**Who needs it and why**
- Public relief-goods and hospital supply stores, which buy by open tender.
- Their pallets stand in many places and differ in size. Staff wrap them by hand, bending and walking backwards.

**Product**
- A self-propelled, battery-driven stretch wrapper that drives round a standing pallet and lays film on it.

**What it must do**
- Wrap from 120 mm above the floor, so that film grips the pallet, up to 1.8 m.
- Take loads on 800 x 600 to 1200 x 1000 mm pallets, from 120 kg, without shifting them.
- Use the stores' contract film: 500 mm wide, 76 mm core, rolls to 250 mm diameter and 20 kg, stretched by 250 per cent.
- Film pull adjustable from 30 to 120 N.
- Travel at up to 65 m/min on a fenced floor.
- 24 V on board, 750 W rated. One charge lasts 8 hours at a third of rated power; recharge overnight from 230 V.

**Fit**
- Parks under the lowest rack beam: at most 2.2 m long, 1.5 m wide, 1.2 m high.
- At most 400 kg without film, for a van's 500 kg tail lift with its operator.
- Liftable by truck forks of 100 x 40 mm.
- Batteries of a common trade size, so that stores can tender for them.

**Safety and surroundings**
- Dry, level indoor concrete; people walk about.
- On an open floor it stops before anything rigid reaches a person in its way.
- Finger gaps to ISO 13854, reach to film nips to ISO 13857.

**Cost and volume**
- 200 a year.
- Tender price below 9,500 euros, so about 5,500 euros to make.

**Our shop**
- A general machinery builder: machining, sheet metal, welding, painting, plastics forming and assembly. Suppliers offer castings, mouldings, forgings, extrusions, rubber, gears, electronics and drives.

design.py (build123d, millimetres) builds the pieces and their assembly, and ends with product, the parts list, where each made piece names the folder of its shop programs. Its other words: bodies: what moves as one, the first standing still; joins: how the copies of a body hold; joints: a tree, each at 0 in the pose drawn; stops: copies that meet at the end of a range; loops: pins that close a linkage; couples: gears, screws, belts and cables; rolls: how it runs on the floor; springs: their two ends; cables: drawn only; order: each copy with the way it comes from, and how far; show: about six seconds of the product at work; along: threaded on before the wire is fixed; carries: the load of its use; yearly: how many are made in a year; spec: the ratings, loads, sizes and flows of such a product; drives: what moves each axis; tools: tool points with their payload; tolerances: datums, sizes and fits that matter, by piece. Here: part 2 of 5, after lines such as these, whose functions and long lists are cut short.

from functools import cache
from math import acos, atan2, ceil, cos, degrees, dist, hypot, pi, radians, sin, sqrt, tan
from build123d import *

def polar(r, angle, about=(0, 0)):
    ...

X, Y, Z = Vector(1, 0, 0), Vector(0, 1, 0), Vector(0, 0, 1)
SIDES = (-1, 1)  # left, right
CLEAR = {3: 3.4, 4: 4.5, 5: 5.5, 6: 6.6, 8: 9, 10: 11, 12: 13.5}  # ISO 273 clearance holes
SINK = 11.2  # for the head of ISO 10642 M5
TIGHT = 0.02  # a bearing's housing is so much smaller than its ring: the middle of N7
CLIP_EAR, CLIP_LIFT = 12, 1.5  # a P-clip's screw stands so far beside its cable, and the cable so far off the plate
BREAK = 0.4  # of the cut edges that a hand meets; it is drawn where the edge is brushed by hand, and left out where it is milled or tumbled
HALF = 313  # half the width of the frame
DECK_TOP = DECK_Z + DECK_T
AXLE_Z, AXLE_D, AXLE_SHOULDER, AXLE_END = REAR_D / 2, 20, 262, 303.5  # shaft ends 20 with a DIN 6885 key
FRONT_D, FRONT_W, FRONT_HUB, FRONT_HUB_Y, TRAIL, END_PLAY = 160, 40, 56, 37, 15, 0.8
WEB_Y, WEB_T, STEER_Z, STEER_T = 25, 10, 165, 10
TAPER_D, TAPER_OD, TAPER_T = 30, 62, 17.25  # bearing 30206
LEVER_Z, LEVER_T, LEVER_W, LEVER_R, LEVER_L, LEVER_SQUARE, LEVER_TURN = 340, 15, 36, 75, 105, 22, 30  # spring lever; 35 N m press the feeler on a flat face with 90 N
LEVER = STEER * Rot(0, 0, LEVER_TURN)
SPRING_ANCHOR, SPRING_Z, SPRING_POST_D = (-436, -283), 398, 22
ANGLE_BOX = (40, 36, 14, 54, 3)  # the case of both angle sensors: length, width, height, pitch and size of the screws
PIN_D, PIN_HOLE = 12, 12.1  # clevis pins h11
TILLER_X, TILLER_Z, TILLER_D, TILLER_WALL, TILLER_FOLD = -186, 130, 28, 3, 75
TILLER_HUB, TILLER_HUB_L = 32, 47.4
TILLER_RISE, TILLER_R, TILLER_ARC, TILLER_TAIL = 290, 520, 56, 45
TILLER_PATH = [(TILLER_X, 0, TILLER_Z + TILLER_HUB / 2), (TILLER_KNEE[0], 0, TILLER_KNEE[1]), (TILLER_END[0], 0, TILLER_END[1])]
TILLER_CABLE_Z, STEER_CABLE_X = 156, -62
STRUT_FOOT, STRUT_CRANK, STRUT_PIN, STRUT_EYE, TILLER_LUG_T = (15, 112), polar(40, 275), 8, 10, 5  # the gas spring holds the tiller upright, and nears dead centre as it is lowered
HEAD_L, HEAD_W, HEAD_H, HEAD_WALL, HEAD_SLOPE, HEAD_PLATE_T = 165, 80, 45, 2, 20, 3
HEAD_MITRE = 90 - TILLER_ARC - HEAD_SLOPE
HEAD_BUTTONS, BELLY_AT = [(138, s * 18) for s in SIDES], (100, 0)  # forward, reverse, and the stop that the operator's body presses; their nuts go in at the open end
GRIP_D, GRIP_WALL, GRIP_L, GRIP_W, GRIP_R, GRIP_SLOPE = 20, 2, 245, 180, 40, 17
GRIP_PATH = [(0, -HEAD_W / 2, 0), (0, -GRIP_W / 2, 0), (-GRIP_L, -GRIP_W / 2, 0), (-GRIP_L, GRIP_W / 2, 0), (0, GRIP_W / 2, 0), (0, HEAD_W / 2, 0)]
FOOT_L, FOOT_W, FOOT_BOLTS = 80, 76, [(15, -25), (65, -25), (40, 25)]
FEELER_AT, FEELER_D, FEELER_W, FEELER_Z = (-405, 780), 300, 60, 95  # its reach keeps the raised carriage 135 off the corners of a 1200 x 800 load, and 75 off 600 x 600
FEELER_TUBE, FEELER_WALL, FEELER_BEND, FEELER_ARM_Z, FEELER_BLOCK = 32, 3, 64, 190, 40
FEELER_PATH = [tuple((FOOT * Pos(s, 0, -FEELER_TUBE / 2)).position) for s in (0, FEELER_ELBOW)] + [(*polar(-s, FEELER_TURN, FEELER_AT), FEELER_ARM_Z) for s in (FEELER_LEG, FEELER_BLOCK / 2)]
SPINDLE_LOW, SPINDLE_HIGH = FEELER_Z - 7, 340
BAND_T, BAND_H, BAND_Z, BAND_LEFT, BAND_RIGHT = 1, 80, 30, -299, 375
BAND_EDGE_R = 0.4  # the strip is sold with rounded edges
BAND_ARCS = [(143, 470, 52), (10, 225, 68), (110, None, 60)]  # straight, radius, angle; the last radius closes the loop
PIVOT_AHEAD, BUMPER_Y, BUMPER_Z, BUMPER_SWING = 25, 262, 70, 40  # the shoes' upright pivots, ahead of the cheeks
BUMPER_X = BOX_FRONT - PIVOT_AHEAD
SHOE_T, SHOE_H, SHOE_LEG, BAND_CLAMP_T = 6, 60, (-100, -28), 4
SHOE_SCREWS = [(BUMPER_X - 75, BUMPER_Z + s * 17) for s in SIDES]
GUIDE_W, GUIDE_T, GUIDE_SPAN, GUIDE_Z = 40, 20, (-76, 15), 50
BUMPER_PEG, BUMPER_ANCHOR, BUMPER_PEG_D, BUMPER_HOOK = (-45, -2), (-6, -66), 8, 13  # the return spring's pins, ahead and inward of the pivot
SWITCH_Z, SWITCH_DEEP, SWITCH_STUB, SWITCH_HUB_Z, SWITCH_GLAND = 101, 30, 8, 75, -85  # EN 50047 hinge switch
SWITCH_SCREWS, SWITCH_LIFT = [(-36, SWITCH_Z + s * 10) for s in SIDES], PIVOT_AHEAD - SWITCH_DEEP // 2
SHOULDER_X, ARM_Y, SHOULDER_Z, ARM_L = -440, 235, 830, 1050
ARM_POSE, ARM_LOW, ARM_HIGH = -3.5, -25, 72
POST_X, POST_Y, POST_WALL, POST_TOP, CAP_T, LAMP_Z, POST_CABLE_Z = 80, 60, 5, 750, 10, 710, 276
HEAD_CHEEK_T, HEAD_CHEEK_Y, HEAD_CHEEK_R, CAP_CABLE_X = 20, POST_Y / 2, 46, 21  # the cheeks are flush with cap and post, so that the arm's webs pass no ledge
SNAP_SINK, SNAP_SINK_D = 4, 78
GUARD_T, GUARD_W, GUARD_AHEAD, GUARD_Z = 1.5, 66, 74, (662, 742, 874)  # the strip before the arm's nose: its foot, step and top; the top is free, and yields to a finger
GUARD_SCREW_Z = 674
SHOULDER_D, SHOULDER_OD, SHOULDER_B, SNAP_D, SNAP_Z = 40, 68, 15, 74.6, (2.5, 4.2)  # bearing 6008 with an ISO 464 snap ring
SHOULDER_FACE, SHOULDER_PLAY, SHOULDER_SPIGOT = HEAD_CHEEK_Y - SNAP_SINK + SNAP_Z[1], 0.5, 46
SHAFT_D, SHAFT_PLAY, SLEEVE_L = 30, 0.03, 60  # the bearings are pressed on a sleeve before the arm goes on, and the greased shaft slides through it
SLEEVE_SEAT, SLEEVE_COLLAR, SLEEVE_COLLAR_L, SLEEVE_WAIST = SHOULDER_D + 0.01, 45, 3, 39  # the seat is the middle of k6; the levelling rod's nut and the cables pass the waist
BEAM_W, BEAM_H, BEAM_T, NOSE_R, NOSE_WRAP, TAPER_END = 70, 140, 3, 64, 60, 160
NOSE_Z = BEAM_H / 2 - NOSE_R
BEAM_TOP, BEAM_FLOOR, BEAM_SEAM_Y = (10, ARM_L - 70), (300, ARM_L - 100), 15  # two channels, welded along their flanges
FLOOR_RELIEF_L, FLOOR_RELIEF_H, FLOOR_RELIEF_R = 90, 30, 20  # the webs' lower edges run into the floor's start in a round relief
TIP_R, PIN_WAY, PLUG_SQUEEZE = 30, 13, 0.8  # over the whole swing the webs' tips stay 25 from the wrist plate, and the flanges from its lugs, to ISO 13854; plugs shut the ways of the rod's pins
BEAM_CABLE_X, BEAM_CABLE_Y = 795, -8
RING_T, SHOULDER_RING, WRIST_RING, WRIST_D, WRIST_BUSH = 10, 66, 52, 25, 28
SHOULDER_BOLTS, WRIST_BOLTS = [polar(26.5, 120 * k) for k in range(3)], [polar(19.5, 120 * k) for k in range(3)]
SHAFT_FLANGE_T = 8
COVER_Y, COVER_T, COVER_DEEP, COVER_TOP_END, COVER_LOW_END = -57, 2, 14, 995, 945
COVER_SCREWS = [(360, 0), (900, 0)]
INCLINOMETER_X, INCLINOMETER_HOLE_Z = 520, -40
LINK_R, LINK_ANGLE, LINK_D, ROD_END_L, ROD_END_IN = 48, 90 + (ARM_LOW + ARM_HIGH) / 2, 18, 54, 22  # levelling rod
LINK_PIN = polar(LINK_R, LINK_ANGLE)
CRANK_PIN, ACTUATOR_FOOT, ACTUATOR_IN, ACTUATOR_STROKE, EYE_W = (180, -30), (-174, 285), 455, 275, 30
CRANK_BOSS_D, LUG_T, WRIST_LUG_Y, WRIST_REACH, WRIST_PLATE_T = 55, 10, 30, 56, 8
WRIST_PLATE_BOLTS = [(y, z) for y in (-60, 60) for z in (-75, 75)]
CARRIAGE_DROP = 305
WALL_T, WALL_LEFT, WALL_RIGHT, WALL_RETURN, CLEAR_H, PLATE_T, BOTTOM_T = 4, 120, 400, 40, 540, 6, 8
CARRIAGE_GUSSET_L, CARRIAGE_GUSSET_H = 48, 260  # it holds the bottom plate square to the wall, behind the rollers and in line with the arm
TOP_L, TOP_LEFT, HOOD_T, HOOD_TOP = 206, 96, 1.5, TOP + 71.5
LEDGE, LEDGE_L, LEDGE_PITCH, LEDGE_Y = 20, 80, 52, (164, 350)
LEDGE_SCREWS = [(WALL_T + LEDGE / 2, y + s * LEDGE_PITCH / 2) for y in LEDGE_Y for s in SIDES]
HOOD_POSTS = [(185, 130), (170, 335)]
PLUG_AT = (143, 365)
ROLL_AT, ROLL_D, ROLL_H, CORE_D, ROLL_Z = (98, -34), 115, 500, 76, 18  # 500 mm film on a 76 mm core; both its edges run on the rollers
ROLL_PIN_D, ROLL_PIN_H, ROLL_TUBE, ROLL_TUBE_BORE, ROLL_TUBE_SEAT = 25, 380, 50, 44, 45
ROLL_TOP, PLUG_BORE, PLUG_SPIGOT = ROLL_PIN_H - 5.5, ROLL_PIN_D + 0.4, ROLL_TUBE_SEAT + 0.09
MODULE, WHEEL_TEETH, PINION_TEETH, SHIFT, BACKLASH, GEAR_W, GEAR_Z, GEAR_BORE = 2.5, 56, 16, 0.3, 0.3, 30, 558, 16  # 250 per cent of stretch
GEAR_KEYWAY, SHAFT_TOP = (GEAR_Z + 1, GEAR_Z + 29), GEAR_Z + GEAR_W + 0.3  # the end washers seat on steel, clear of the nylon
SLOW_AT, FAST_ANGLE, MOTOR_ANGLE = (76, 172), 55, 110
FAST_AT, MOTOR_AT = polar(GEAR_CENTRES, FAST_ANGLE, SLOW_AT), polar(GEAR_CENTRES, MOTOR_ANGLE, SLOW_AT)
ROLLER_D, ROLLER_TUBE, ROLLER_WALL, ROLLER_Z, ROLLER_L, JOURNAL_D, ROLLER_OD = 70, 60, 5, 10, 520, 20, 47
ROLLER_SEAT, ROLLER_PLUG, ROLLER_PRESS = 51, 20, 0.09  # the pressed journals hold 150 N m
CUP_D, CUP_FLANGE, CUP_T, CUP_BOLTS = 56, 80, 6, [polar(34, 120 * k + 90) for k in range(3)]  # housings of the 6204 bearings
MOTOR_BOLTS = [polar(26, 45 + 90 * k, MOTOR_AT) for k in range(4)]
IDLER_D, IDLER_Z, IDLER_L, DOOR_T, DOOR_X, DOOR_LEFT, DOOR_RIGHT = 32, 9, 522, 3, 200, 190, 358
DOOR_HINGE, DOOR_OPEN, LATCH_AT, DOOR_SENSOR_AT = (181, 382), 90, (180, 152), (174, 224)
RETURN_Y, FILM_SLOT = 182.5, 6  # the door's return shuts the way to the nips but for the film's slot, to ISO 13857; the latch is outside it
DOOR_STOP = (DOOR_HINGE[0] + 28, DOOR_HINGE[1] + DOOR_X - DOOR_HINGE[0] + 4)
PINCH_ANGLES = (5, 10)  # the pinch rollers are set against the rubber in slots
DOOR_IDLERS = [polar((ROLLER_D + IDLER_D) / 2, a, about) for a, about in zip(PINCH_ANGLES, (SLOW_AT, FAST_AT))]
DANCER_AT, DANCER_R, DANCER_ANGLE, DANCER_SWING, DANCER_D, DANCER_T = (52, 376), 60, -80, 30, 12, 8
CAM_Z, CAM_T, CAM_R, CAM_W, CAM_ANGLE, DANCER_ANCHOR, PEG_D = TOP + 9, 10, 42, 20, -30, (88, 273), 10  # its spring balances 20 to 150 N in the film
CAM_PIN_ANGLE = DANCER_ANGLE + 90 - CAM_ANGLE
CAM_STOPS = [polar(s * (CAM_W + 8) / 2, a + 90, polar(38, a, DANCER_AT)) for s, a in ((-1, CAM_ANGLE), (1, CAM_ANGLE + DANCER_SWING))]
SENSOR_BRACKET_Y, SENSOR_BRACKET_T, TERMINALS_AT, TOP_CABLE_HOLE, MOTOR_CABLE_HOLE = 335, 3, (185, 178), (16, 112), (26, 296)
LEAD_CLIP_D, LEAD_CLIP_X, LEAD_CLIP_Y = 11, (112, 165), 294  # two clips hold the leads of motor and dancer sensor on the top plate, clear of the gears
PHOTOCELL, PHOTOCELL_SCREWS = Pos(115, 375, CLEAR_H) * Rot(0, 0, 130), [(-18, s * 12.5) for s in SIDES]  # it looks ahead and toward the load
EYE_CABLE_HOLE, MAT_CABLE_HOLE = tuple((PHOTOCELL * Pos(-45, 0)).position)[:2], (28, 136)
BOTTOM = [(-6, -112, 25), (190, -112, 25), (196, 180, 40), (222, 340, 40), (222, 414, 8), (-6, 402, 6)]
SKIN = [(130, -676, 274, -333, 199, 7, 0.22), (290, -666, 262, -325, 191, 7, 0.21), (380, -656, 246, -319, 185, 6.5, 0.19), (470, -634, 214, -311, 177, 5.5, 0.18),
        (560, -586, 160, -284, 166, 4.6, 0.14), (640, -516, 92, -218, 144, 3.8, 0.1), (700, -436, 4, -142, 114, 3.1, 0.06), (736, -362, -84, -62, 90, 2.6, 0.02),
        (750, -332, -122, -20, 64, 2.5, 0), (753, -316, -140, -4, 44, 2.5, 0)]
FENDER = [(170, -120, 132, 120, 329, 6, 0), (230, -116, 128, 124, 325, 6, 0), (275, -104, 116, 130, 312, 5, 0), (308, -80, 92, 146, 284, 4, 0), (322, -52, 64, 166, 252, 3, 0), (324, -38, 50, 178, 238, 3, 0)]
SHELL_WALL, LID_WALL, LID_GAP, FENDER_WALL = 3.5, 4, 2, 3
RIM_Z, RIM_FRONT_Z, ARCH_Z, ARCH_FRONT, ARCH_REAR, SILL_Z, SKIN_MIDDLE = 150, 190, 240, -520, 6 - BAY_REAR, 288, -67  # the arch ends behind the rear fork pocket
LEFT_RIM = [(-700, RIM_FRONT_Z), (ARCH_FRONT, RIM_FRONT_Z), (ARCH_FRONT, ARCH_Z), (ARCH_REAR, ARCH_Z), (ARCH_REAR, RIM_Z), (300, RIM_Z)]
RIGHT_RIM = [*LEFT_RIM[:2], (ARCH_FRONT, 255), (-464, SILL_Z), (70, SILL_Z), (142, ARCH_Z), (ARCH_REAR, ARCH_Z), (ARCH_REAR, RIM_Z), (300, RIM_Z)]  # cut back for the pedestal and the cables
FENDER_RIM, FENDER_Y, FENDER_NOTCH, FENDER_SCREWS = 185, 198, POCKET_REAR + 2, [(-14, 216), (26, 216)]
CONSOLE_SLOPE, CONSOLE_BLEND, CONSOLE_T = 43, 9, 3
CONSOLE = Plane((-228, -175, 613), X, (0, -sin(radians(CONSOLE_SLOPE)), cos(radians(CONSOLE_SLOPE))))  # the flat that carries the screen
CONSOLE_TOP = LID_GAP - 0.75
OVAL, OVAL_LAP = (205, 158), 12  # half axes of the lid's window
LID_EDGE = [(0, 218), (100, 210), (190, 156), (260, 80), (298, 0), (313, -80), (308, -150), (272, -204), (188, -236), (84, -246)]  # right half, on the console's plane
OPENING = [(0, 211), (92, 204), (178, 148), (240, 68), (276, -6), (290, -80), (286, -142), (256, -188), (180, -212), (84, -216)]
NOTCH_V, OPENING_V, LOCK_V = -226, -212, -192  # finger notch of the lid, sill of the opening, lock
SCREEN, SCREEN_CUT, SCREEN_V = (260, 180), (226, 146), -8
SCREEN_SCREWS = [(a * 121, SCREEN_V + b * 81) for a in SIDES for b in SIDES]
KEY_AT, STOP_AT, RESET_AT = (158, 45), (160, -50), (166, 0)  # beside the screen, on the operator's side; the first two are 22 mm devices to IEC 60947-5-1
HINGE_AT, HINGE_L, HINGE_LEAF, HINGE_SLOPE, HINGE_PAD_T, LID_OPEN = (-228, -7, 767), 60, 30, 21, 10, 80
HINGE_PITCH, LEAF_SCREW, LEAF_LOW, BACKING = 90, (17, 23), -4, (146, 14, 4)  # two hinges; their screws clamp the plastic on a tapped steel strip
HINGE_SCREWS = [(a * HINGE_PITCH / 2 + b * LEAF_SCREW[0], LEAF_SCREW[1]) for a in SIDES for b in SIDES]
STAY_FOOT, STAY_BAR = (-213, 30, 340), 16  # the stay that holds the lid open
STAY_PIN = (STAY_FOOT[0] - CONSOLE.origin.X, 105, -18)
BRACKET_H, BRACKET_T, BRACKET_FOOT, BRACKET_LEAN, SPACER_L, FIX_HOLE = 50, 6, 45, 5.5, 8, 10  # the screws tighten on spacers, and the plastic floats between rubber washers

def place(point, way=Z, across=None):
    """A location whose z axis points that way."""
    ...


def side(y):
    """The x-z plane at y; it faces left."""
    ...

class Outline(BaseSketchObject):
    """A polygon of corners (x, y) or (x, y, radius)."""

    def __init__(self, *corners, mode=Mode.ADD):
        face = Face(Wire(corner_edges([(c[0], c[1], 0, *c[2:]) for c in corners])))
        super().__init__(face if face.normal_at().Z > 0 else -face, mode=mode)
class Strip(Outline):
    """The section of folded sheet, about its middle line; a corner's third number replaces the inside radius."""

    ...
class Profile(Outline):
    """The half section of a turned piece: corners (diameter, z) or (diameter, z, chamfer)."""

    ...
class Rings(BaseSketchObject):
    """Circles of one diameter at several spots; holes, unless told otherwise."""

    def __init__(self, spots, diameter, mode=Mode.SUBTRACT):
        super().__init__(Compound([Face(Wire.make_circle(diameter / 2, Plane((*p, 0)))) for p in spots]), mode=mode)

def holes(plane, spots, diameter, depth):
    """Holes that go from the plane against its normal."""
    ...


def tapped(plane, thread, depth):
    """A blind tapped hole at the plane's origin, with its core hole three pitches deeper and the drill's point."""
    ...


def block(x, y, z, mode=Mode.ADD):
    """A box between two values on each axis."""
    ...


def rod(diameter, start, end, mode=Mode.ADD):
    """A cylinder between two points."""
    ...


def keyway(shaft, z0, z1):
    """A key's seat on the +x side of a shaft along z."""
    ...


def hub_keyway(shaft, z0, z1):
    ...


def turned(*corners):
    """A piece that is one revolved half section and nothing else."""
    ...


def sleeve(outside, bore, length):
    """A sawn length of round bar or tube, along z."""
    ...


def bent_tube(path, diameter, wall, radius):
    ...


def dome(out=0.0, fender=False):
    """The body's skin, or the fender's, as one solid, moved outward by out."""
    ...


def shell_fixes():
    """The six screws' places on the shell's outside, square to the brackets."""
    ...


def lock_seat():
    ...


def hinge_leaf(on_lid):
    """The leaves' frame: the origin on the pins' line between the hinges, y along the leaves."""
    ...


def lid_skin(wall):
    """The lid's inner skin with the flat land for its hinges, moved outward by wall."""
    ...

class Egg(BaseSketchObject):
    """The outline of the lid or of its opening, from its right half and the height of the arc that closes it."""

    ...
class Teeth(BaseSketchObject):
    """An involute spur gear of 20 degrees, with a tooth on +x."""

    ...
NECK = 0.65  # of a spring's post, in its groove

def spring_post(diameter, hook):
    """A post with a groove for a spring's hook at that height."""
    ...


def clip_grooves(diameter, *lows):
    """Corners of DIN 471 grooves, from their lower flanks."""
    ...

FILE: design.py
def make_tiller_lug():
    x, z = STRUT_CRANK
    with BuildPart() as lug:
        with BuildSketch(Plane.XZ):
            Outline((-TILLER_HUB / 2, -TILLER_HUB / 2), (TILLER_HUB / 2, -TILLER_HUB / 2), (x + 10, z - 10, 9), (x - 10, z - 10, 9))
            Rings([STRUT_CRANK], STRUT_PIN + 0.1)
        extrude(amount=TILLER_LUG_T / 2, both=True)
    return lug.part


def make_tiller_tube():
    bent = bent_tube(TILLER_PATH, TILLER_D, TILLER_WALL, TILLER_R)
    with BuildPart() as tube:
        add(bent)
        holes(Plane.YZ.offset(TILLER_X + TILLER_D / 2), [(0, TILLER_CABLE_Z)], 10, TILLER_D / 2)  # cable way
    return tube.part


def make_tiller_head_plate():
    with BuildPart() as plate:
        with BuildSketch():
            RectangleRounded(round(HEAD_H / cos(radians(HEAD_MITRE))), HEAD_W, 4)
            Rings([(0, 0)], 16)
        extrude(amount=HEAD_PLATE_T)
    return plate.part


def make_tiller_head():
    with BuildPart() as head:
        with BuildSketch(Plane.YZ.offset(-20)):
            RectangleRounded(HEAD_W, HEAD_H, 2 * HEAD_WALL)
            RectangleRounded(HEAD_W - 2 * HEAD_WALL, HEAD_H - 2 * HEAD_WALL, HEAD_WALL, mode=Mode.SUBTRACT)
        extrude(amount=HEAD_L + 20)
        split(bisect_by=Plane((0, 0, 0), Y, (cos(radians(HEAD_MITRE)), 0, sin(radians(HEAD_MITRE)))))
        holes(Plane.XY.offset(HEAD_H / 2), [*HEAD_BUTTONS, BELLY_AT], 16.5, HEAD_WALL)
        holes(side(-HEAD_W / 2), [(HEAD_L - 17, -8)], 5, HEAD_W)  # vents of the grip
    return head.part


def make_tiller_grip():
    return bent_tube(GRIP_PATH, GRIP_D, GRIP_WALL, GRIP_R)


def make_feeler_foot():
    with BuildPart() as foot:
        with BuildSketch():
            with Locations((FOOT_L / 2, 0)):
                RectangleRounded(FOOT_L, FOOT_W, 8)
            Rings(FOOT_BOLTS, 10)
        extrude(amount=STEER_T)
    return foot.part


def make_feeler_arm():
    return bent_tube(FEELER_PATH, FEELER_TUBE, FEELER_WALL, FEELER_BEND)


def make_feeler_block():
    with BuildPart() as clamp:
        Box(FEELER_BLOCK, FEELER_BLOCK, FEELER_BLOCK + 5)
        holes(Plane.XY.offset(FEELER_BLOCK), [(0, 0)], AXLE_D + 0.5, 2 * FEELER_BLOCK)
        holes(Plane.YZ.offset(FEELER_BLOCK / 2), [(0, -11), (0, 11)], 8, FEELER_BLOCK / 2)  # clamp screws
    return clamp.part


def make_feeler_spindle():
    d = AXLE_D
    return turned((0, SPINDLE_LOW), (d, SPINDLE_LOW, 1), *clip_grooves(d, FEELER_Z - 3.3, FEELER_Z + FEELER_W + END_PLAY + 2), (d, SPINDLE_HIGH, 1), (0, SPINDLE_HIGH))


# ================================================================ bumper
def band_line():
    """The band's middle line: corners with their inside radii."""
    at, heading, corners = (BUMPER_X, BAND_LEFT), 180, []
    for straight, radius, angle in BAND_ARCS:
        at = polar(straight, heading, at)
        radius = radius or (BAND_RIGHT - at[1]) / (1 - cos(radians(angle)))
        reach = radius * tan(radians(angle / 2))
        corners.append((*polar(reach, heading, at), radius - BAND_T / 2))
        heading -= angle
        at = polar(reach, heading, corners[-1])
    return [(BUMPER_X, BAND_LEFT), *corners, (BUMPER_X, BAND_RIGHT)]


def make_bumper_band():
    with BuildPart() as band:
        with BuildSketch(Plane.XY.offset(BAND_Z)):
            Strip(band_line(), BAND_T)
        extrude(amount=BAND_H)
        fillet([edge for edge in band.edges().filter_by(Plane.XY) if edge.length > 2 * BAND_T], BAND_EDGE_R)
        for y in (BAND_LEFT, BAND_RIGHT):
            holes(side(y - BAND_T / 2), SHOE_SCREWS, CLEAR[6], BAND_T)
    return band.part


def at_pivot(hand, point):
    """A place that is given rearward and outward of that side's pivot."""
    return (BUMPER_X + point[0], hand * (BUMPER_Y + point[1]), *point[2:])


def bumper_shoe(band_y):
    """A foot with an upright leg for the band. Its tail rests on the cheek, and its heel meets the cheek at the end of the swing."""
    hand = 1 if band_y > 0 else -1
    leg = abs(band_y) - BUMPER_Y - (BAND_T + SHOE_T) / 2
    flat, (front, rear) = leg - 2 * SHOE_T, SHOE_LEG
    tail = [(10, -48, 5), (PIVOT_AHEAD, -48, 3), (PIVOT_AHEAD, -32, 3), (17, -14, 10)]
    heel = [(*polar(s, BUMPER_SWING + 90, polar(PIVOT_AHEAD, BUMPER_SWING)), 3) for s in (6, 20)]
    neck = [(rear + 8, HALF - BUMPER_Y + 3, 10)] if flat > HALF - BUMPER_Y + 20 else []  # the long shoe swings round the cheek's corner
    with BuildPart() as shoe:
        with BuildSketch(Plane.XY.offset(BAND_Z)):
            Outline(*[at_pivot(hand, p) for p in [*tail, *heel, *neck, (rear + 8, flat - SHOE_T, 2), (rear, flat - SHOE_T, 2), (rear, flat), (front, flat), (front, flat - 12, 5), (-54, -14, 10)]])
            Rings([at_pivot(hand, (0, 0))], PIN_HOLE)
            Rings([at_pivot(hand, BUMPER_PEG)], BUMPER_PEG_D)
        extrude(amount=SHOE_T)
        with BuildSketch(Plane.YZ.offset(BUMPER_X + front)):
            Strip([(hand * (BUMPER_Y + y), z) for y, z in ((flat, BAND_Z + SHOE_T / 2), (leg, BAND_Z + SHOE_T / 2), (leg, BUMPER_Z + SHOE_H / 2))], SHOE_T, SHOE_T)
        extrude(amount=rear - front)
        holes(side(hand * (BUMPER_Y + leg) - SHOE_T / 2), SHOE_SCREWS, 6, SHOE_T)
    return shoe.part


def make_bumper_shoe_left():
    return bumper_shoe(BAND_LEFT)


def make_bumper_shoe_right():
    return bumper_shoe(BAND_RIGHT)


def make_bumper_guide():  # the pivot is its z axis
    with BuildPart() as guide:
        block((PIVOT_AHEAD - GUIDE_W, PIVOT_AHEAD), GUIDE_SPAN, (-GUIDE_T / 2, GUIDE_T / 2))
        holes(Plane.XY.offset(GUIDE_T / 2), [(0, 0)], 14, GUIDE_T)
        holes(Plane.XY.offset(GUIDE_T / 2), [BUMPER_ANCHOR], BUMPER_PEG_D, GUIDE_T)
    return guide.part


def make_bumper_pin():  # it hangs in its bushes on a clip; the stub turns the switch
    d, foot, collar, clip, stub = PIN_D - 0.03, BAND_Z + SHOE_T, GUIDE_Z - 1.3, GUIDE_Z + GUIDE_T + 1, SWITCH_HUB_Z - 0.5
    groove, _, thickness, _ = E_CLIPS[PIN_D]
    return turned((0, BAND_Z), (d, BAND_Z, 1), (d, foot), (20, foot), (20, collar), (d, collar), (d, clip), (groove, clip), (groove, clip + thickness + 0.1), (d, clip + thickness + 0.1),
                  (d, stub, 0.5), (SWITCH_STUB, stub), (SWITCH_STUB, stub + 9, 0.5), (0, stub + 9))


def make_switch_spacer():
    with BuildPart() as spacer:
        with BuildSketch():
            RectangleRounded(36, 24, 3)
            Rings([(z - SWITCH_Z, 0) for _, z in SWITCH_SCREWS], 4)
        extrude(amount=SWITCH_LIFT)
    return spacer.part


def make_band_clamp():
    with BuildPart() as clamp:
        with BuildSketch():
            RectangleRounded(30, SHOE_H, 5)
            Rings([(0, z - BUMPER_Z) for _, z in SHOE_SCREWS], CLEAR[6])
        extrude(amount=BAND_CLAMP_T)
    return clamp.part


# ================================================================ pedestal
def make_pedestal_post():
    with BuildPart() as post:
        with BuildSketch(Plane.XY.offset(DECK_TOP)):
            RectangleRounded(POST_X, POST_Y, 2 * POST_WALL)
            RectangleRounded(POST_X - 2 * POST_WALL, POST_Y - 2 * POST_WALL, POST_WALL, mode=Mode.SUBTRACT)
        extrude(amount=POST_TOP - DECK_TOP)
        holes(Plane.YZ.offset(POST_WALL - POST_X / 2), [(0, LAMP_Z)], 20, POST_WALL)  # M20 x 1.5 for the lamp
        holes(Plane.YZ.offset(POST_WALL - POST_X / 2), [(0, GUARD_SCREW_Z)], 5, POST_WALL)
        holes(side(-POST_Y / 2), [(0, POST_CABLE_Z)], 25, POST_WALL)  # cable way
    return post.part


def make_nose_guard():  # the lamp and a screw hold it
    (foot, step, top), seat, upright = GUARD_Z, -(POST_X + GUARD_T) / 2, -GUARD_AHEAD - GUARD_T / 2
    with BuildPart() as guard:
        with BuildSketch(Plane.XZ):
            Strip([(seat, foot), (seat, step), (upright, step), (upright, top)], GUARD_T, GUARD_T)
        extrude(amount=GUARD_W / 2, both=True)
        fillet([edge for group in guard.edges().filter_by(Axis.X).group_by(Axis.Z) for edge in group if round(edge.center().Z) in (foot, top)], 8)
        holes(Plane.YZ.offset(-POST_X / 2), [(0, LAMP_Z)], 20.5, GUARD_T)
        holes(Plane.YZ.offset(-POST_X / 2), [(0, GUARD_SCREW_Z)], CLEAR[5], GUARD_T)
    return guard.part


def make_pedestal_gusset():
    with BuildPart() as gusset:
        with BuildSketch(Plane.YZ):
            Outline((6, 0), (45, 0), (45, 10), (8, 130), (0, 130), (0, 6))
        extrude(amount=LUG_T / 2, both=True)
    return gusset.part


def make_pedestal_cap():
    with BuildPart() as cap:
        with BuildSketch():
            RectangleRounded(POST_X, POST_Y, 3)
            Rings([(CAP_CABLE_X, 0)], 18)
        extrude(amount=CAP_T)
    return cap.part


def pedestal_cheek(hand):
    """A bearing plate of the shoulder, with the levelling rod's anchor; its seat goes right through, and has its lead-in and the snap ring's recess on the side of hand."""
    foot = POST_TOP + CAP_T - SHOULDER_Z
    with BuildPart() as cheek:
        with BuildSketch(Plane.XZ):
            Circle(HEAD_CHEEK_R)
            Outline((-POST_X / 2, foot), (POST_X / 2, foot), (POST_X / 2, 0), (-POST_X / 2, 0))
            Outline(polar(40, LINK_ANGLE - 36), (*polar(LINK_R + 20, LINK_ANGLE), 15), polar(40, LINK_ANGLE + 36))
            Rings([(0, 0)], SHOULDER_OD - TIGHT)
            Rings([LINK_PIN], PIN_D)
        extrude(amount=HEAD_CHEEK_T / 2, both=True)
        holes(Plane((0, hand * HEAD_CHEEK_T / 2, 0), X, hand * Y), [(0, 0)], SNAP_SINK_D, SNAP_SINK)
        chamfer([e for e in cheek.edges().filter_by(GeomType.CIRCLE) if abs(e.radius - SHOULDER_OD / 2) < 0.1 and hand * e.arc_center.Y > 0], 0.5)
    return cheek.part


def make_pedestal_cheek_left():
    return pedestal_cheek(-1)


def make_pedestal_cheek_right():
    return pedestal_cheek(1)


def make_actuator_lug():
    foot = DECK_TOP - ACTUATOR_FOOT[1]
    with BuildPart() as lug:
        with BuildSketch(Plane.XZ):
            Outline((-28, foot), (28, foot), (15, 15, 13), (-15, 15, 13))
            Rings([(0, 0)], PIN_HOLE)
        extrude(amount=LUG_T / 2, both=True)
    return lug.part


# ================================================================ arm
def arm_pin_spot(x):
    """Where a pin of the levelling rod lies behind the beam's wall."""
    return polar(LINK_R, LINK_ANGLE - ARM_POSE, (x, 0))


def arm_channel(hand):
    top, web, flat = BEAM_H / 2, hand * (BEAM_W - BEAM_T) / 2, BEAM_H / 2 - 2 * BEAM_T
    relief, tip = BEAM_TOP[0] - BEAM_T, polar(TIP_R / cos(radians(ARM_HIGH - ARM_LOW) / 2), -(ARM_LOW + ARM_HIGH) / 2, (ARM_L, 0))
    floor_relief = [(BEAM_FLOOR[0], -flat), (BEAM_FLOOR[0], FLOOR_RELIEF_H - flat, FLOOR_RELIEF_R), (BEAM_FLOOR[0] - FLOOR_RELIEF_L, -flat, FLOOR_RELIEF_R)]
    with BuildPart() as channel:
        with BuildSketch(side(web)):
            Outline((0, top), (relief, top), (relief, flat), (ARM_L + 2, flat, 20), (*tip, TIP_R), (BEAM_FLOOR[1], -flat), *floor_relief, (TAPER_END / 2, -flat), (0, NOSE_Z - NOSE_R))
            with Locations((0, NOSE_Z)):
                Circle(NOSE_R)
            Outline((relief, flat), (NOSE_R, flat), (NOSE_R, top), (relief, top), mode=Mode.SUBTRACT)
            Rings([(0, 0)], SHOULDER_SPIGOT + 0.4)
            Rings([(ARM_L, 0)], WRIST_D + 1)
            Rings([CRANK_PIN], PIN_D + 1)
            Rings([arm_pin_spot(0), arm_pin_spot(ARM_L)], PIN_WAY)  # ways in and out for the rod's pins
            if hand < 0:  # behind the cover
                Rings([(INCLINOMETER_X + s * ANGLE_BOX[3] / 2, 0) for s in SIDES], ANGLE_BOX[4])
                Rings([(INCLINOMETER_X, INCLINOMETER_HOLE_Z)], 20)
        extrude(amount=BEAM_T / 2, both=True)
        for s, (start, end) in zip(SIDES, (BEAM_FLOOR, BEAM_TOP)):
            with BuildSketch(Plane.YZ.offset(start)):
                Strip([(web, s * (flat - BEAM_T)), (web, s * (top - BEAM_T / 2)), (BEAM_SEAM_Y, s * (top - BEAM_T / 2))], BEAM_T, BEAM_T)
            extrude(amount=end - start)
        if hand < 0:
            holes(Plane.XY.offset(BEAM_T - top), [(BEAM_CABLE_X, BEAM_CABLE_Y)], 20, BEAM_T)
    return channel.part


def make_arm_channel_left():
    return arm_channel(-1)


def make_arm_channel_right():
    return arm_channel(1)


def nose_band(thickness, width, lead, wrap, tail):
    """A strip that is rolled round the arm's nose, with a straight before and after."""
    middle = NOSE_R - thickness / 2
    steps = ceil(wrap / 90)
    corners = [(*polar(middle / cos(radians(wrap / steps / 2)), 90 + wrap * (k + 0.5) / steps), NOSE_R - thickness) for k in range(steps)]
    with BuildPart() as band:
        with BuildSketch(Plane.XZ):
            Strip([(lead, middle), *corners, polar(tail, 180 + wrap, polar(middle, 90 + wrap))], thickness)
        extrude(amount=width / 2, both=True)
    return band.part


def make_arm_nose():
    return nose_band(BEAM_T, BEAM_W - 2 * BEAM_T, BEAM_TOP[0], NOSE_WRAP, 4)


def arm_ring(outside, bore, bolts, thread, spigot=0):
    """It is welded on the arm's web; a spigot of that length reaches through to the bearing's inner ring."""
    inner_end = [(bore, -spigot, 0.5), (SHOULDER_SPIGOT, -spigot, 1), (SHOULDER_SPIGOT, 0)] if spigot else [(bore, 0, 1)]
    with BuildPart() as ring:
        with BuildSketch(Plane.XZ):
            Profile(*inner_end, (outside, 0), (outside, RING_T, 0.5), (bore, RING_T, 1))
        revolve(axis=Axis.Z)
        holes(Plane.XY.offset(RING_T), bolts, thread, RING_T)
    return ring.part


def make_shoulder_ring():
    return arm_ring(SHOULDER_RING, SHAFT_D, SHOULDER_BOLTS, 6, BEAM_W / 2 - SHOULDER_FACE - SHOULDER_PLAY)


def make_wrist_ring():
    return arm_ring(WRIST_RING, WRIST_D, WRIST_BOLTS, 5)


def arm_shaft(diameter, flange, length, bolts, thread):
    """A shaft whose flange is screwed to the arm's right ring; its far end is tapped M6."""
    with BuildPart() as shaft:
        with BuildSketch(Plane.XZ):
            Profile((0, -SHAFT_FLANGE_T), (flange, -SHAFT_FLANGE_T, 1), (flange, 0), (diameter, 0), (diameter, length, 1), (0, length))
        revolve(axis=Axis.Z)
        holes(Plane.XY, bolts, CLEAR[thread], SHAFT_FLANGE_T)
        tapped(Plane.XY.offset(length), 6, 14)
    return shaft.part


def make_shoulder_sleeve():  # both ends are alike; the left bearing lies on its collar, the right one 0.4 clear of its own
    neck = SHOULDER_B + SLEEVE_COLLAR_L
    half = [(SHAFT_D, 0, 1), (SLEEVE_SEAT, 0, 0.8), (SLEEVE_SEAT, SHOULDER_B), (SLEEVE_COLLAR, SHOULDER_B), (SLEEVE_COLLAR, neck), (SLEEVE_WAIST, neck)]
    return turned(*half, *[(d, SLEEVE_L - z, *lead_in) for d, z, *lead_in in half[::-1]])


def make_shoulder_shaft():
    return arm_shaft(SHAFT_D - SHAFT_PLAY, SHOULDER_RING, BEAM_W / 2 + RING_T - COVER_Y - COVER_T, SHOULDER_BOLTS, 6)


def make_wrist_pin():
    return arm_shaft(WRIST_D - SHAFT_PLAY, WRIST_RING, BEAM_W + 2 * RING_T, WRIST_BOLTS, 5)


def make_crank_boss():  # wide, to spread the actuator's thrust over the thin web
    return sleeve(CRANK_BOSS_D, PIN_HOLE, (BEAM_W - EYE_W - 1) / 2 - BEAM_T)


def make_cover_boss():
    return sleeve(16, 6, -COVER_Y - COVER_T - BEAM_W / 2)


def make_arm_cover():
    top, face = BEAM_H / 2, COVER_Y + COVER_T / 2
    with BuildPart() as cover:
        with BuildSketch(Plane.YZ):
            Strip([(COVER_Y + COVER_DEEP, top - COVER_T / 2), (face, top - COVER_T / 2), (face, COVER_T / 2 - top), (COVER_Y + COVER_DEEP, COVER_T / 2 - top)], COVER_T, COVER_T)
        extrude(amount=COVER_TOP_END)
        with BuildSketch(Plane.XZ):
            Outline((0, top), (COVER_TOP_END, top), (COVER_TOP_END, top - 10), (COVER_LOW_END, 10 - top), (COVER_LOW_END, -top), (TAPER_END, -top), (TAPER_END, 7 - top), (TAPER_END - 3, 7 - top), (0, 7 - top))
        extrude(amount=-2 * COVER_Y, both=True, mode=Mode.INTERSECT)
        block((0, TAPER_END), (COVER_Y, 0), (-top, 20 - top), Mode.SUBTRACT)
        with BuildSketch(side(COVER_Y + COVER_T)):
            with Locations((0, NOSE_Z)):
                Circle(NOSE_R)
            Outline((0, 0), (NOSE_R, 0), (NOSE_R, top), (0, top), mode=Mode.SUBTRACT)
            Outline((0, NOSE_Z - NOSE_R), (TAPER_END - 3, -top), (TAPER_END - 3, 6 - top), (TAPER_END, 6 - top), (TAPER_END, 0), (0, 0))
        extrude(amount=COVER_T)
        block((-3, 0), (COVER_Y, 0), (top - 6, top), Mode.SUBTRACT)  # bend relief
        holes(side(COVER_Y), [(0, 0), *COVER_SCREWS], CLEAR[6], COVER_T)
    return cover.part


def make_arm_cover_nose():
    return nose_band(COVER_T, COVER_DEEP - COVER_T, 1, 176, TAPER_END - 12)


def make_levelling_rod():
    length = ARM_L - 2 * (ROD_END_L - ROD_END_IN)
    with BuildPart() as link:
        rod(LINK_D, (0, 0, 0), (0, 0, length))
        tapped(Plane.XY.offset(length), 12, 30)
        tapped(Plane((0, 0, 0), X, -Z), 12, 30)
    return link.part


def make_rod_spacer():
    return sleeve(20, PIN_D, WRIST_LUG_Y - LUG_T - 9)


def make_wrist_lug():
    with BuildPart() as lug:
        with BuildSketch(Plane.XZ):
            Outline((WRIST_REACH, -48), (WRIST_REACH, 42), (-37, 63, 14), (-27, -28, 22))
            Rings([(0, 0)], WRIST_BUSH)
            Rings([LINK_PIN], PIN_D)
        extrude(amount=LUG_T / 2, both=True)
    return lug.part


def make_wrist_plate():
    with BuildPart() as plate:
        with BuildSketch(Plane.YZ.offset(WRIST_REACH)):
            RectangleRounded(148, 190, 12)
            Rings(WRIST_PLATE_BOLTS, CLEAR[10])
        extrude(amount=WRIST_PLATE_T)
    return plate.part


# ================================================================ film carriage
def cup_bolts():
    return [(cx + x, cy + y) for cx, cy in (SLOW_AT, FAST_AT) for x, y in CUP_BOLTS]


def make_carriage_wall():
    with BuildPart() as wall:
        with BuildSketch():
            Strip([(WALL_T / 2, WALL_LEFT), (WALL_T / 2, WALL_RIGHT - WALL_T / 2), (WALL_RETURN, WALL_RIGHT - WALL_T / 2)], WALL_T, WALL_T)
        extrude(amount=CLEAR_H)
        face = Plane.YZ.offset(WALL_T)
        holes(face, [(ARM_Y + y, CARRIAGE_DROP + z) for y, z in WRIST_PLATE_BOLTS], CLEAR[10], WALL_T)
        holes(face, [PLUG_AT], 22, WALL_T)
        holes(face, [(PLUG_AT[0], PLUG_AT[1] + s * 36) for s in SIDES], 4, WALL_T)
    return wall.part


def make_carriage_ledge():
    with BuildPart() as ledge:
        Box(LEDGE, LEDGE_L, LEDGE, align=(Align.CENTER, Align.CENTER, Align.MAX))
        holes(Plane.XY, [(0, s * LEDGE_PITCH / 2) for s in SIDES], 6, LEDGE)
    return ledge.part


def make_carriage_gusset():
    with BuildPart() as gusset:
        with BuildSketch(Plane.XZ):
            Outline((6, 0), (CARRIAGE_GUSSET_L, 0), (CARRIAGE_GUSSET_L, 10), (10, CARRIAGE_GUSSET_H), (0, CARRIAGE_GUSSET_H), (0, 6))
        extrude(amount=WALL_T / 2, both=True)
    return gusset.part


def make_carriage_bottom():
    with BuildPart() as plate:
        with BuildSketch(Plane.XY.offset(-BOTTOM_T)):
            Outline(*BOTTOM)
            Rings([SLOW_AT, FAST_AT], CUP_D + 0.3)
            Rings(cup_bolts(), 5)
            Rings([ROLL_AT], CLEAR[10])
            Rings([DANCER_AT], 14)
            Rings([DOOR_HINGE], CLEAR[5])
            Rings([DOOR_STOP], 8)
            Rings([LATCH_AT], CLEAR[6])
            Rings([MAT_CABLE_HOLE], 16)
        extrude(amount=BOTTOM_T)
    return plate.part

def make_carriage_top():
    with BuildPart() as plate:
        with BuildSketch(Plane.XY.offset(CLEAR_H)):
            Outline((0, TOP_LEFT, 4), (TOP_L, TOP_LEFT, 4), (TOP_L, WALL_RIGHT, 4), (0, WALL_RIGHT, 4))
            Rings([SLOW_AT, FAST_AT], CUP_D + 0.3)
            Rings([MOTOR_AT], 36.3)
            Rings(cup_bolts() + HOOD_POSTS, 5)
            Rings(MOTOR_BOLTS + [DOOR_HINGE], CLEAR[5])
            Rings(LEDGE_SCREWS, CLEAR[6])
            Rings([DANCER_AT], 14)
            Rings(CAM_STOPS, 8)
            Rings([DANCER_ANCHOR], PEG_D + 0.3)
            Rings([tuple((PHOTOCELL * Pos(*p)).position)[:2] for p in PHOTOCELL_SCREWS], 3)
            Rings([DOOR_SENSOR_AT], 12)
            Rings([(DANCER_AT[0] + s * 10, SENSOR_BRACKET_Y - 20) for s in SIDES] + [(TERMINALS_AT[0], TERMINALS_AT[1] + s * 27) for s in SIDES], 4)
            Rings([(x, LEAD_CLIP_Y + CLIP_EAR) for x in LEAD_CLIP_X], 4)
            Rings([TOP_CABLE_HOLE, MOTOR_CABLE_HOLE, EYE_CABLE_HOLE], 16)
        extrude(amount=PLATE_T)
    return plate.part


def make_gear_hood():
    x0, x1, y0, y1, mid = -1.25, TOP_L + 1.25, TOP_LEFT - 1.25, WALL_RIGHT + 1.25, HOOD_TOP - HOOD_T / 2
    back = 1.5 * HOOD_T + 0.5  # the flanges end short of each other's bends
    with BuildPart() as hood:
        with BuildSketch(side(y1 - back)):
            Strip([(x0, CLEAR_H), (x0, mid), (x1, mid), (x1, CLEAR_H)], HOOD_T, HOOD_T)
        extrude(amount=y1 - y0 - 2 * back)
        with BuildSketch(Plane.YZ.offset(x0 + back)):
            Strip([(y0, CLEAR_H), (y0, mid), (y1, mid), (y1, CLEAR_H)], HOOD_T, HOOD_T)
        extrude(amount=x1 - x0 - 2 * back)
        holes(Plane.XY.offset(HOOD_TOP), HOOD_POSTS, CLEAR[5], HOOD_T)
    return hood.part


def make_bearing_cup():  # for a 6204
    seat = ROLLER_OD - TIGHT
    with BuildPart() as cup:
        with BuildSketch(Plane.XZ):
            Profile((seat, -12, 0.5), (CUP_D, -12, 0.5), (CUP_D, 0), (CUP_FLANGE, 0), (CUP_FLANGE, CUP_T, 0.5), (40, CUP_T, 0.5), (40, 2), (seat, 2))
        revolve(axis=Axis.Z)
        holes(Plane.XY.offset(CUP_T), CUP_BOLTS, CLEAR[5], CUP_T)
    return cup.part


def make_roller_tube():
    bore, deep = ROLLER_TUBE - 2 * ROLLER_WALL, ROLLER_PLUG + 2
    return turned((ROLLER_SEAT, 0, 0.5), (ROLLER_TUBE, 0), (ROLLER_TUBE, ROLLER_L), (ROLLER_SEAT, ROLLER_L, 0.5), (ROLLER_SEAT, ROLLER_L - deep), (bore, ROLLER_L - deep), (bore, deep), (ROLLER_SEAT, deep))


def make_roller_rubber():
    return sleeve(ROLLER_D, ROLLER_TUBE, ROLLER_L - 4)


def journal(collar, seat):
    """A plug that is pressed into the tube up to its flange, a collar and the bearing's seat."""
    plug, flange = ROLLER_SEAT + ROLLER_PRESS, ROLLER_TUBE - 2
    return [(0, -ROLLER_PLUG), (plug, -ROLLER_PLUG, 1), (plug, 0), (flange, 0), (flange, 2), (26, 2), (26, collar), (JOURNAL_D, collar), (JOURNAL_D, seat, 0.5)]


def make_lower_journal():
    collar = ROLLER_Z + BOTTOM_T - 12
    end = collar + 15
    return turned(*journal(collar, end), (0, end))


def make_upper_journal():  # its collar stays 1 short of the bearing, which takes up the frame's welded height
    seat, end = (z - ROLLER_Z - ROLLER_L for z in (GEAR_Z, SHAFT_TOP))
    with BuildPart() as shaft:
        with BuildSketch(Plane.XZ):
            Profile(*journal(3, seat), (GEAR_BORE - 0.03, seat), (GEAR_BORE - 0.03, end, 0.5), (0, end))
        revolve(axis=Axis.Z)
        tapped(Plane.XY.offset(end), 6, 14)
        keyway(GEAR_BORE, *(z - ROLLER_Z - ROLLER_L for z in GEAR_KEYWAY))
    return shaft.part


def gear(teeth, shift):
    with BuildPart() as wheel:
        with BuildSketch():
            Teeth(teeth, shift)
            Rings([(0, 0)], GEAR_BORE)
        extrude(amount=GEAR_W)
        chamfer([e for e in wheel.edges().filter_by(GeomType.CIRCLE) if abs(e.radius - GEAR_BORE / 2) < 0.01], 0.5)
        hub_keyway(GEAR_BORE, 0, GEAR_W)
    return wheel.part


def make_stretch_gear():
    return gear(WHEEL_TEETH, -SHIFT)


def make_stretch_pinion():
    return gear(PINION_TEETH, SHIFT)


def make_idler_tube():  # seats for two 6000 bearings
    top, seat = IDLER_L - 4, 25.984  # a light press, as the outer rings turn
    return turned((seat, 4, 0.4), (IDLER_D, 4, 0.4), (IDLER_D, top, 0.4), (seat, top, 0.4), (seat, top - 8), (24, top - 8), (24, 12), (seat, 12))


def make_idler_axle():
    with BuildPart() as axle:
        with BuildSketch(Plane.XZ):
            Profile((0, 0), (10, 0, 0.5), (10, 12), (12, 12), (12, IDLER_L - 12), (10, IDLER_L - 12), (10, IDLER_L, 0.5), (0, IDLER_L))
        revolve(axis=Axis.Z)
        tapped(Plane.XY.offset(IDLER_L), 5, 12)
        tapped(Plane((0, 0, 0), X, -Z), 5, 12)
    return axle.part


def make_carriage_door(brushed=True):
    low, high, back, ear, flat = IDLER_Z - DOOR_T / 2, IDLER_Z + IDLER_L + DOOR_T / 2, DOOR_X - DOOR_T / 2, DOOR_HINGE[1] + 14, DOOR_X - 2 * DOOR_T - 0.5
    relief = DOOR_T + 1
    with BuildPart() as door:
        with BuildSketch(side(ear)):
            Strip([(100, low), (back, low), (back, high), (100, high)], DOOR_T, DOOR_T)
        extrude(amount=ear - WALL_LEFT)
        with BuildSketch():
            Outline((DOOR_X + 5, DOOR_LEFT), (DOOR_X + 5, DOOR_RIGHT), (flat, DOOR_RIGHT), (flat, ear, 10), (167, ear, 10), (167, 206, 10), (113, 190, 10), (113, 163, 10), (168, 138, 10), (flat, 138, 10), (flat, DOOR_LEFT))
        extrude(amount=CLEAR_H, mode=Mode.INTERSECT)
        with BuildSketch(Plane.XY.offset(IDLER_Z + relief)):
            Strip([(back, DOOR_LEFT), (back, RETURN_Y), (DOOR_IDLERS[0][0] + IDLER_D / 2 + FILM_SLOT, RETURN_Y)], DOOR_T, DOOR_T)
        extrude(amount=IDLER_L - 2 * relief)
        if brushed:  # the ears' outlines, and the two upright edges
            ears = [edge for edge in door.edges().filter_by(Plane.XY) if edge.bounding_box().min.X < flat - 1 and abs(edge.center().Z - (low + high) / 2) > IDLER_L / 2 - 1]
            chamfer(ears + [edge for edge in door.edges().filter_by(Axis.Z) if edge.length > IDLER_L / 2 and (edge.center().Y > DOOR_RIGHT - 1 or edge.center().X < DOOR_X - 20)], BREAK)
        with BuildSketch():
            for spot, angle in zip(DOOR_IDLERS, PINCH_ANGLES):
                with Locations(spot):
                    SlotCenterToCenter(2, CLEAR[5], rotation=angle)
        extrude(amount=CLEAR_H, mode=Mode.SUBTRACT)
        holes(Plane.XY.offset(CLEAR_H), [DOOR_HINGE], 12.3, CLEAR_H)
        holes(Plane.XY.offset(IDLER_Z), [LATCH_AT], 12, DOOR_T)  # M12 x 1 for the latch
    return door.part


def make_door_pivot():
    shoulder = IDLER_Z - DOOR_T - 0.2
    return turned((CLEAR[5], 0), (20, 0, 0.5), (20, shoulder), (12, shoulder), (12, IDLER_Z, 0.3), (CLEAR[5], IDLER_Z))


def make_dancer_shaft():
    length = CAM_Z + CAM_T + PLATE_T + 2
    with BuildPart() as shaft:
        with BuildSketch(Plane.XZ):
            Profile((0, 0), (DANCER_D, 0, 0.6), (DANCER_D, length, 0.6), (0, length))
        revolve(axis=Axis.Z)
        holes(side(-DANCER_D), [(0, CAM_Z + CAM_T / 2 + PLATE_T)], 4, 2 * DANCER_D)  # spring pin
    return shaft.part


def make_dancer_lever():
    with BuildPart() as lever:
        with BuildSketch():
            with Locations((DANCER_R / 2, 0)):
                SlotCenterToCenter(DANCER_R, 26)
            Rings([(0, 0)], DANCER_D + 0.2)
        extrude(amount=DANCER_T)
        with Locations((DANCER_R, 0, DANCER_T)):
            CounterSinkHole(CLEAR[5] / 2, SINK / 2, counter_sink_angle=90)
    return lever.part


def make_dancer_cam():
    with BuildPart() as cam:
        with BuildSketch():
            with Locations((5, 0)):
                Circle(19)  # eccentric: the sensor reads its distance
            Outline((0, -CAM_W / 2), (CAM_R + 11, -CAM_W / 2, 5), (CAM_R + 11, CAM_W / 2, 5), (0, CAM_W / 2))
            Rings([(0, 0)], DANCER_D)
            Rings([(CAM_R, 0)], PEG_D + 0.3)
        extrude(amount=CAM_T)
        rod(4, *[(*polar(s * 26, CAM_PIN_ANGLE), CAM_T / 2) for s in SIDES], Mode.SUBTRACT)  # spring pin
    return cam.part


def make_dancer_peg():
    return spring_post(PEG_D, CAM_T + 12)


def make_dancer_anchor():
    return spring_post(PEG_D, CAM_Z - CLEAR_H + CAM_T + 12)


def make_sensor_bracket():
    t = SENSOR_BRACKET_T
    with BuildPart() as bracket:
        with BuildSketch(Plane.YZ):
            Strip([(-28, t / 2), (0, t / 2), (0, 32)], t, t)
        extrude(amount=17, both=True)
        holes(Plane.XY.offset(t), [(s * 10, -20) for s in SIDES], CLEAR[4], t)
        holes(side(-t / 2), [(0, 14)], 12, t)  # M12 x 1
    return bracket.part


def make_brake_disc():  # the roll's weight on it keeps 6 to 18 N in the film
    return sleeve(108, PLUG_BORE, 2)


def make_roll_spindle():
    with BuildPart() as spindle:
        with BuildSketch(Plane.XZ):
            Profile((0, 0), (ROLL_PIN_D, 0, 0.5), *clip_grooves(ROLL_PIN_D, ROLL_PIN_H - 5), (ROLL_PIN_D, ROLL_PIN_H, 1), (0, ROLL_PIN_H))
        revolve(axis=Axis.Z)
        tapped(Plane((0, 0, 0), X, -Z), 10, 22)
    return spindle.part


def make_lower_plug():  # tapered for cores of 75 and 76
    return turned((PLUG_BORE, 2, 1), (110, 2, 1), (110, ROLL_Z, 1), (CORE_D - 0.1, ROLL_Z), (CORE_D - 4, 45), (PLUG_SPIGOT, 45), (PLUG_SPIGOT, 60, 1), (PLUG_BORE, 60, 1))


def make_upper_plug():
    return turned((PLUG_BORE, -55, 1), (PLUG_SPIGOT, -55, 1), (PLUG_SPIGOT, -40), (CORE_D - 1.5, -40, 1), (CORE_D - 1.5, -20), (50, 0), (PLUG_BORE, 0, 1))


def make_roll_tube():
    top, seat = ROLL_TOP - 40 - 45, ROLL_TUBE_SEAT
    return turned((seat, 0, 0.5), (ROLL_TUBE, 0), (ROLL_TUBE, top), (seat, top, 0.5), (seat, top - 16), (ROLL_TUBE_BORE, top - 16), (ROLL_TUBE_BORE, 16), (seat, 16))


# ================================================================ shell, lid, fender
def make_shell():
    low = SKIN[0][0] - 10
    with BuildPart() as shell:
        add(dome())
        add(dome(-SHELL_WALL), mode=Mode.SUBTRACT)
        for rim, hand in zip((LEFT_RIM, RIGHT_RIM), SIDES):
            with BuildSketch(side(SKIN_MIDDLE)):
                Outline(*rim, (rim[-1][0], low), (rim[0][0], low))
            extrude(amount=-hand * 300, mode=Mode.SUBTRACT)
        with BuildSketch(CONSOLE.offset(-70)):
            Egg(OPENING, OPENING_V)
        extrude(amount=100, mode=Mode.SUBTRACT)
        for fix in shell_fixes():
            holes(Plane(fix).offset(5), [(0, 0)], FIX_HOLE, 15)
        holes(Plane(hinge_leaf(False)), HINGE_SCREWS, CLEAR[5], 30)
    return shell.part


def make_lid():  # built on the console's plane
    back = CONSOLE.location.inverse()
    with BuildPart() as lid:
        with BuildSketch(Plane.XY.offset(-90)):
            Egg(LID_EDGE, NOTCH_V)
        extrude(amount=120)
        add(back * lid_skin(LID_WALL), mode=Mode.INTERSECT)
        add(back * lid_skin(0), mode=Mode.SUBTRACT)
        with BuildSketch():
            Ellipse(*OVAL)
        extrude(amount=30, both=True, mode=Mode.SUBTRACT)
        holes(Plane(back * lock_seat()).offset(5), [(0, 0)], 19.5, 15)
        holes(Plane(back * hinge_leaf(True)), HINGE_SCREWS, CLEAR[5], 30)
    return lid.part


def make_console_plate():
    with BuildPart() as plate:
        with BuildSketch(Plane.XY.offset(CONSOLE_TOP - CONSOLE_T)):
            Ellipse(OVAL[0] + OVAL_LAP, OVAL[1] + OVAL_LAP)
            with Locations((0, SCREEN_V)):
                RectangleRounded(*SCREEN_CUT, 3, mode=Mode.SUBTRACT)
            Rings(SCREEN_SCREWS, CLEAR[4])
            Rings([KEY_AT, STOP_AT], 22.5)
            Rings([RESET_AT], 16.5)
        extrude(amount=CONSOLE_T)
    return plate.part


def make_fender():
    with BuildPart() as fender:
        add(dome(0, True))
        add(dome(-FENDER_WALL, True), mode=Mode.SUBTRACT)
        block((-200, 200), (FENDER_Y, 400), (FENDER_RIM, 400), Mode.INTERSECT)
        for s in SIDES:  # for the middle and the rear pocket
            block((-s * 200, s * FENDER_NOTCH), (FENDER_Y, 400), (FENDER_RIM, ARCH_Z), Mode.SUBTRACT)
        holes(Plane.XY.offset(FENDER[-1][0] + 1), FENDER_SCREWS, FIX_HOLE, 10)
    return fender.part


def make_hinge_pad():
    with BuildPart() as pad:
        with BuildSketch(Plane.XY.offset(LEAF_LOW)):
            with Locations((0, LEAF_SCREW[1] - 2)):
                RectangleRounded(BACKING[0], 24, 3)
            Rings(HINGE_SCREWS, CLEAR[5])
        extrude(amount=-HINGE_PAD_T)
    return pad.part


def make_hinge_backing():
    with BuildPart() as strip:
        with BuildSketch():
            with Locations((0, LEAF_SCREW[1])):
                RectangleRounded(*BACKING[:2], 4)
            Rings(HINGE_SCREWS, 5)
        extrude(amount=-BACKING[2])
    return strip.part


def stay_bar(length):
    """Square bar along z, tapped across its top end for a stay's screw."""
    with BuildPart() as bar:
        block((0, STAY_BAR), (-STAY_BAR / 2, STAY_BAR / 2), (-length, STAY_BAR / 2))
        holes(Plane.YZ.offset(STAY_BAR), [(0, 0)], 5, STAY_BAR)
    return bar.part


def make_stay_post():
    return stay_bar(STAY_FOOT[2] - DECK_TOP)


def make_stay_block():
    return stay_bar(CONSOLE_TOP - CONSOLE_T - STAY_PIN[2])


# ================================================================ springs, at their fitted length; the coils are drawn as a tube
def between_posts(a, b, post, wire):
    """The place and fitted length of a tension spring whose loops lie in the grooves of two upright posts."""
    way, beyond = (Vector(b) - Vector(a)).normalized(), (round(NECK * post) + wire) / 2
    return place(Vector(a) - way * beyond, way, Z.cross(way)), round((Vector(b) - Vector(a)).length + 2 * beyond, 2)


STEERING_WIRE, DANCER_WIRE, BUMPER_WIRE = 5.6, 3, 1.2
STEERING_SPRING = between_posts((*SPRING_ANCHOR, SPRING_Z), (LEVER * Pos(LEVER_R, 0, SPRING_Z)).position, SPRING_POST_D, STEERING_WIRE)
DANCER_SPRING = between_posts((*DANCER_ANCHOR, CAM_Z + CAM_T + 12), (*polar(CAM_R, CAM_ANGLE, DANCER_AT), CAM_Z + CAM_T + 12), PEG_D, DANCER_WIRE)
BUMPER_SPRINGS = [between_posts(*[at_pivot(s, (*p, BAND_Z + BUMPER_HOOK)) for p in (BUMPER_ANCHOR, BUMPER_PEG)], BUMPER_PEG_D, BUMPER_WIRE) for s in SIDES]
SPRINGS = {"steering": (56, STEERING_WIRE, STEERING_SPRING[1]), "dancer": (20, DANCER_WIRE, DANCER_SPRING[1]), "bumper": (10, BUMPER_WIRE, BUMPER_SPRINGS[0][1])}  # outside, wire, fitted length


def coil(name):
    outside, wire, length = SPRINGS[name]
    r = (outside - wire) / 2
    with BuildPart() as wound:
        with BuildSketch(Plane.XY.offset(2 * r - wire)):
            Circle(outside / 2)
            Circle(outside / 2 - wire, mode=Mode.SUBTRACT)
        extrude(amount=length - 2 * (2 * r - wire))
        for end, way in ((0, 1), (length, -1)):
            spots = [Vector(x, 0, end + way * z) for x, z in ((r, 2 * r), (r, r), (0, 0), polar(r, 140, (0, r)))]
            with BuildSketch(Plane(spots[0], z_dir=Z)):
                Circle(0.49 * wire)
            sweep(path=Wire([Edge.make_line(*spots[:2]), Edge.make_three_point_arc(*spots[1:])]))
        block((-outside, outside), (-outside, outside), (0, length), Mode.INTERSECT)  # the length runs to the middle of each loop's wire
    return wound.part


def make_steering_spring():
    return coil("steering")


def make_dancer_spring():
    return coil("dancer")


def make_bumper_spring():
    return coil("bumper")


# ================================================================ standard parts
HEADS = {"ISO4762": {3: (5.5, 3), 4: (7, 4), 5: (8.5, 5), 6: (10, 6), 8: (13, 8), 10: (16, 10)}, "ISO7380": {4: (7.6, 2.2), 5: (9.5, 2.75), 6: (10.5, 3.3)}, "ISO4017": {8: (13, 5.3), 10: (16, 6.4)}}
HEX_KEY = {3: 2, 4: 2.5, 5: 3, 6: 4, 8: 6, 10: 8}


def hexagon(flats, z0, z1, mode=Mode.ADD):
    extrude(Face(Wire.make_polygon([(*polar(flats / sqrt(3), 60 * k), z0) for k in range(6)])), amount=z1 - z0, dir=Z, mode=mode)


@cache
def screw(standard, d, length):
    tip = [(0, -length), (d, -length, 0.6)]
    wide, high = HEADS.get(standard, {}).get(d, (2.24 * d, 0))
    head = {"ISO4762": [(d, 0), (wide, 0), (wide, high, d / 10), (0, high)], "ISO7380": [(d, 0), (wide, 0), (wide, 0.15 * high), (0.85 * wide, 0.55 * high), (0.5 * wide, high), (0, high)],
            "ISO4017": [(d, 0), (0, 0)], "ISO10642": [(d, -0.62 * d), (wide, 0), (0, 0)], "ISO4026": [(d, 0), (0, 0)]}[standard]
    with BuildPart() as bolt:
        with BuildSketch(Plane.XZ):
            Profile(*tip, *head)
        revolve(axis=Axis.Z)
        if standard == "ISO4017":
            hexagon(wide, 0, high)
        else:
            hexagon(d / 2 if standard == "ISO4026" else HEX_KEY[d], high - 0.45 * d, high, Mode.SUBTRACT)
    return bolt.part


@cache
def nut(d, flats, high, collar=0):
    with BuildPart() as part:
        hexagon(flats, 0, high)
        if collar:
            rod(flats - 0.5, (0, 0, high), (0, 0, high + collar))
        rod(d, (0, 0, 0), (0, 0, high + collar), Mode.SUBTRACT)
    return part.part


@cache
def standoff(d, flats, length, stud):
    with BuildPart() as part:
        hexagon(flats, 0, length)
        rod(d, (0, 0, -stud), (0, 0, 0))
        rod(d, (0, 0, length), (0, 0, length - min(2.5 * d, length - 2)), Mode.SUBTRACT)
    return part.part


@cache
def bearing_ring(bore, outside, width, outer):
    split_at = bore + 0.32 * (outside - bore)
    return turned((split_at + 0.6, 0), (outside, 0, 0.3), (outside, width, 0.3), (split_at + 0.6, width)) if outer else turned((bore, 0, 0.3), (split_at, 0), (split_at, width), (bore, width, 0.3))


def snap_ring_race():  # the outer ring of a 6008-2RS-NR
    with BuildPart() as race:
        add(bearing_ring(SHOULDER_D, SHOULDER_OD, SHOULDER_B, True))
        with BuildSketch(Plane.XY.offset(SNAP_Z[0])):
            Circle(SNAP_D / 2)
            Circle(SHOULDER_OD / 2 - 1, mode=Mode.SUBTRACT)
        extrude(amount=SNAP_Z[1] - SNAP_Z[0])
    return race.part


def taper_ring(outer):  # 30206; the outer ring's back lies on z = 0
    return turned((49.6, 0), (TAPER_OD, 0, 0.6), (TAPER_OD, 14), (56.5, 14)) if outer else turned((TAPER_D, 1.25), (49.8, 1.25), (56.4, 14), (46, 14), (44, TAPER_T), (TAPER_D, TAPER_T, 0.6))


@cache
def flanged_bush(bore, outside, length, flange):
    wall = (outside - bore) / 2
    return turned((bore + 0.04, wall - length), (outside, wall - length, 0.4), (outside, 0), (flange, 0), (flange, wall), (bore + 0.04, wall))


@cache
def circlip(groove, lug, back):  # DIN 471, 1.2 thick
    inner = groove / 2
    with BuildPart() as clip:
        with BuildSketch():
            with Locations((0, 0.2 * back)):
                Circle(inner + 0.8 * back)
            with Locations((0, -0.6 * inner)):
                Rectangle(2.9 * lug, inner, align=(Align.CENTER, Align.MAX))
            Circle(inner + lug, mode=Mode.INTERSECT)
            Circle(inner, mode=Mode.SUBTRACT)
            Rectangle(0.9 * lug, groove, align=(Align.CENTER, Align.MAX), mode=Mode.SUBTRACT)
            Rings([(s * 0.95 * lug, -sqrt((inner + lug - 2) ** 2 - (0.95 * lug) ** 2)) for s in SIDES], 2)
        extrude(amount=1.2)
    return clip.part


E_CLIPS = {8: (6, 12, 0.7, 5.2), 12: (9, 18.5, 1.1, 7.6)}  # DIN 6799 by pin: groove, outside, thickness, mouth
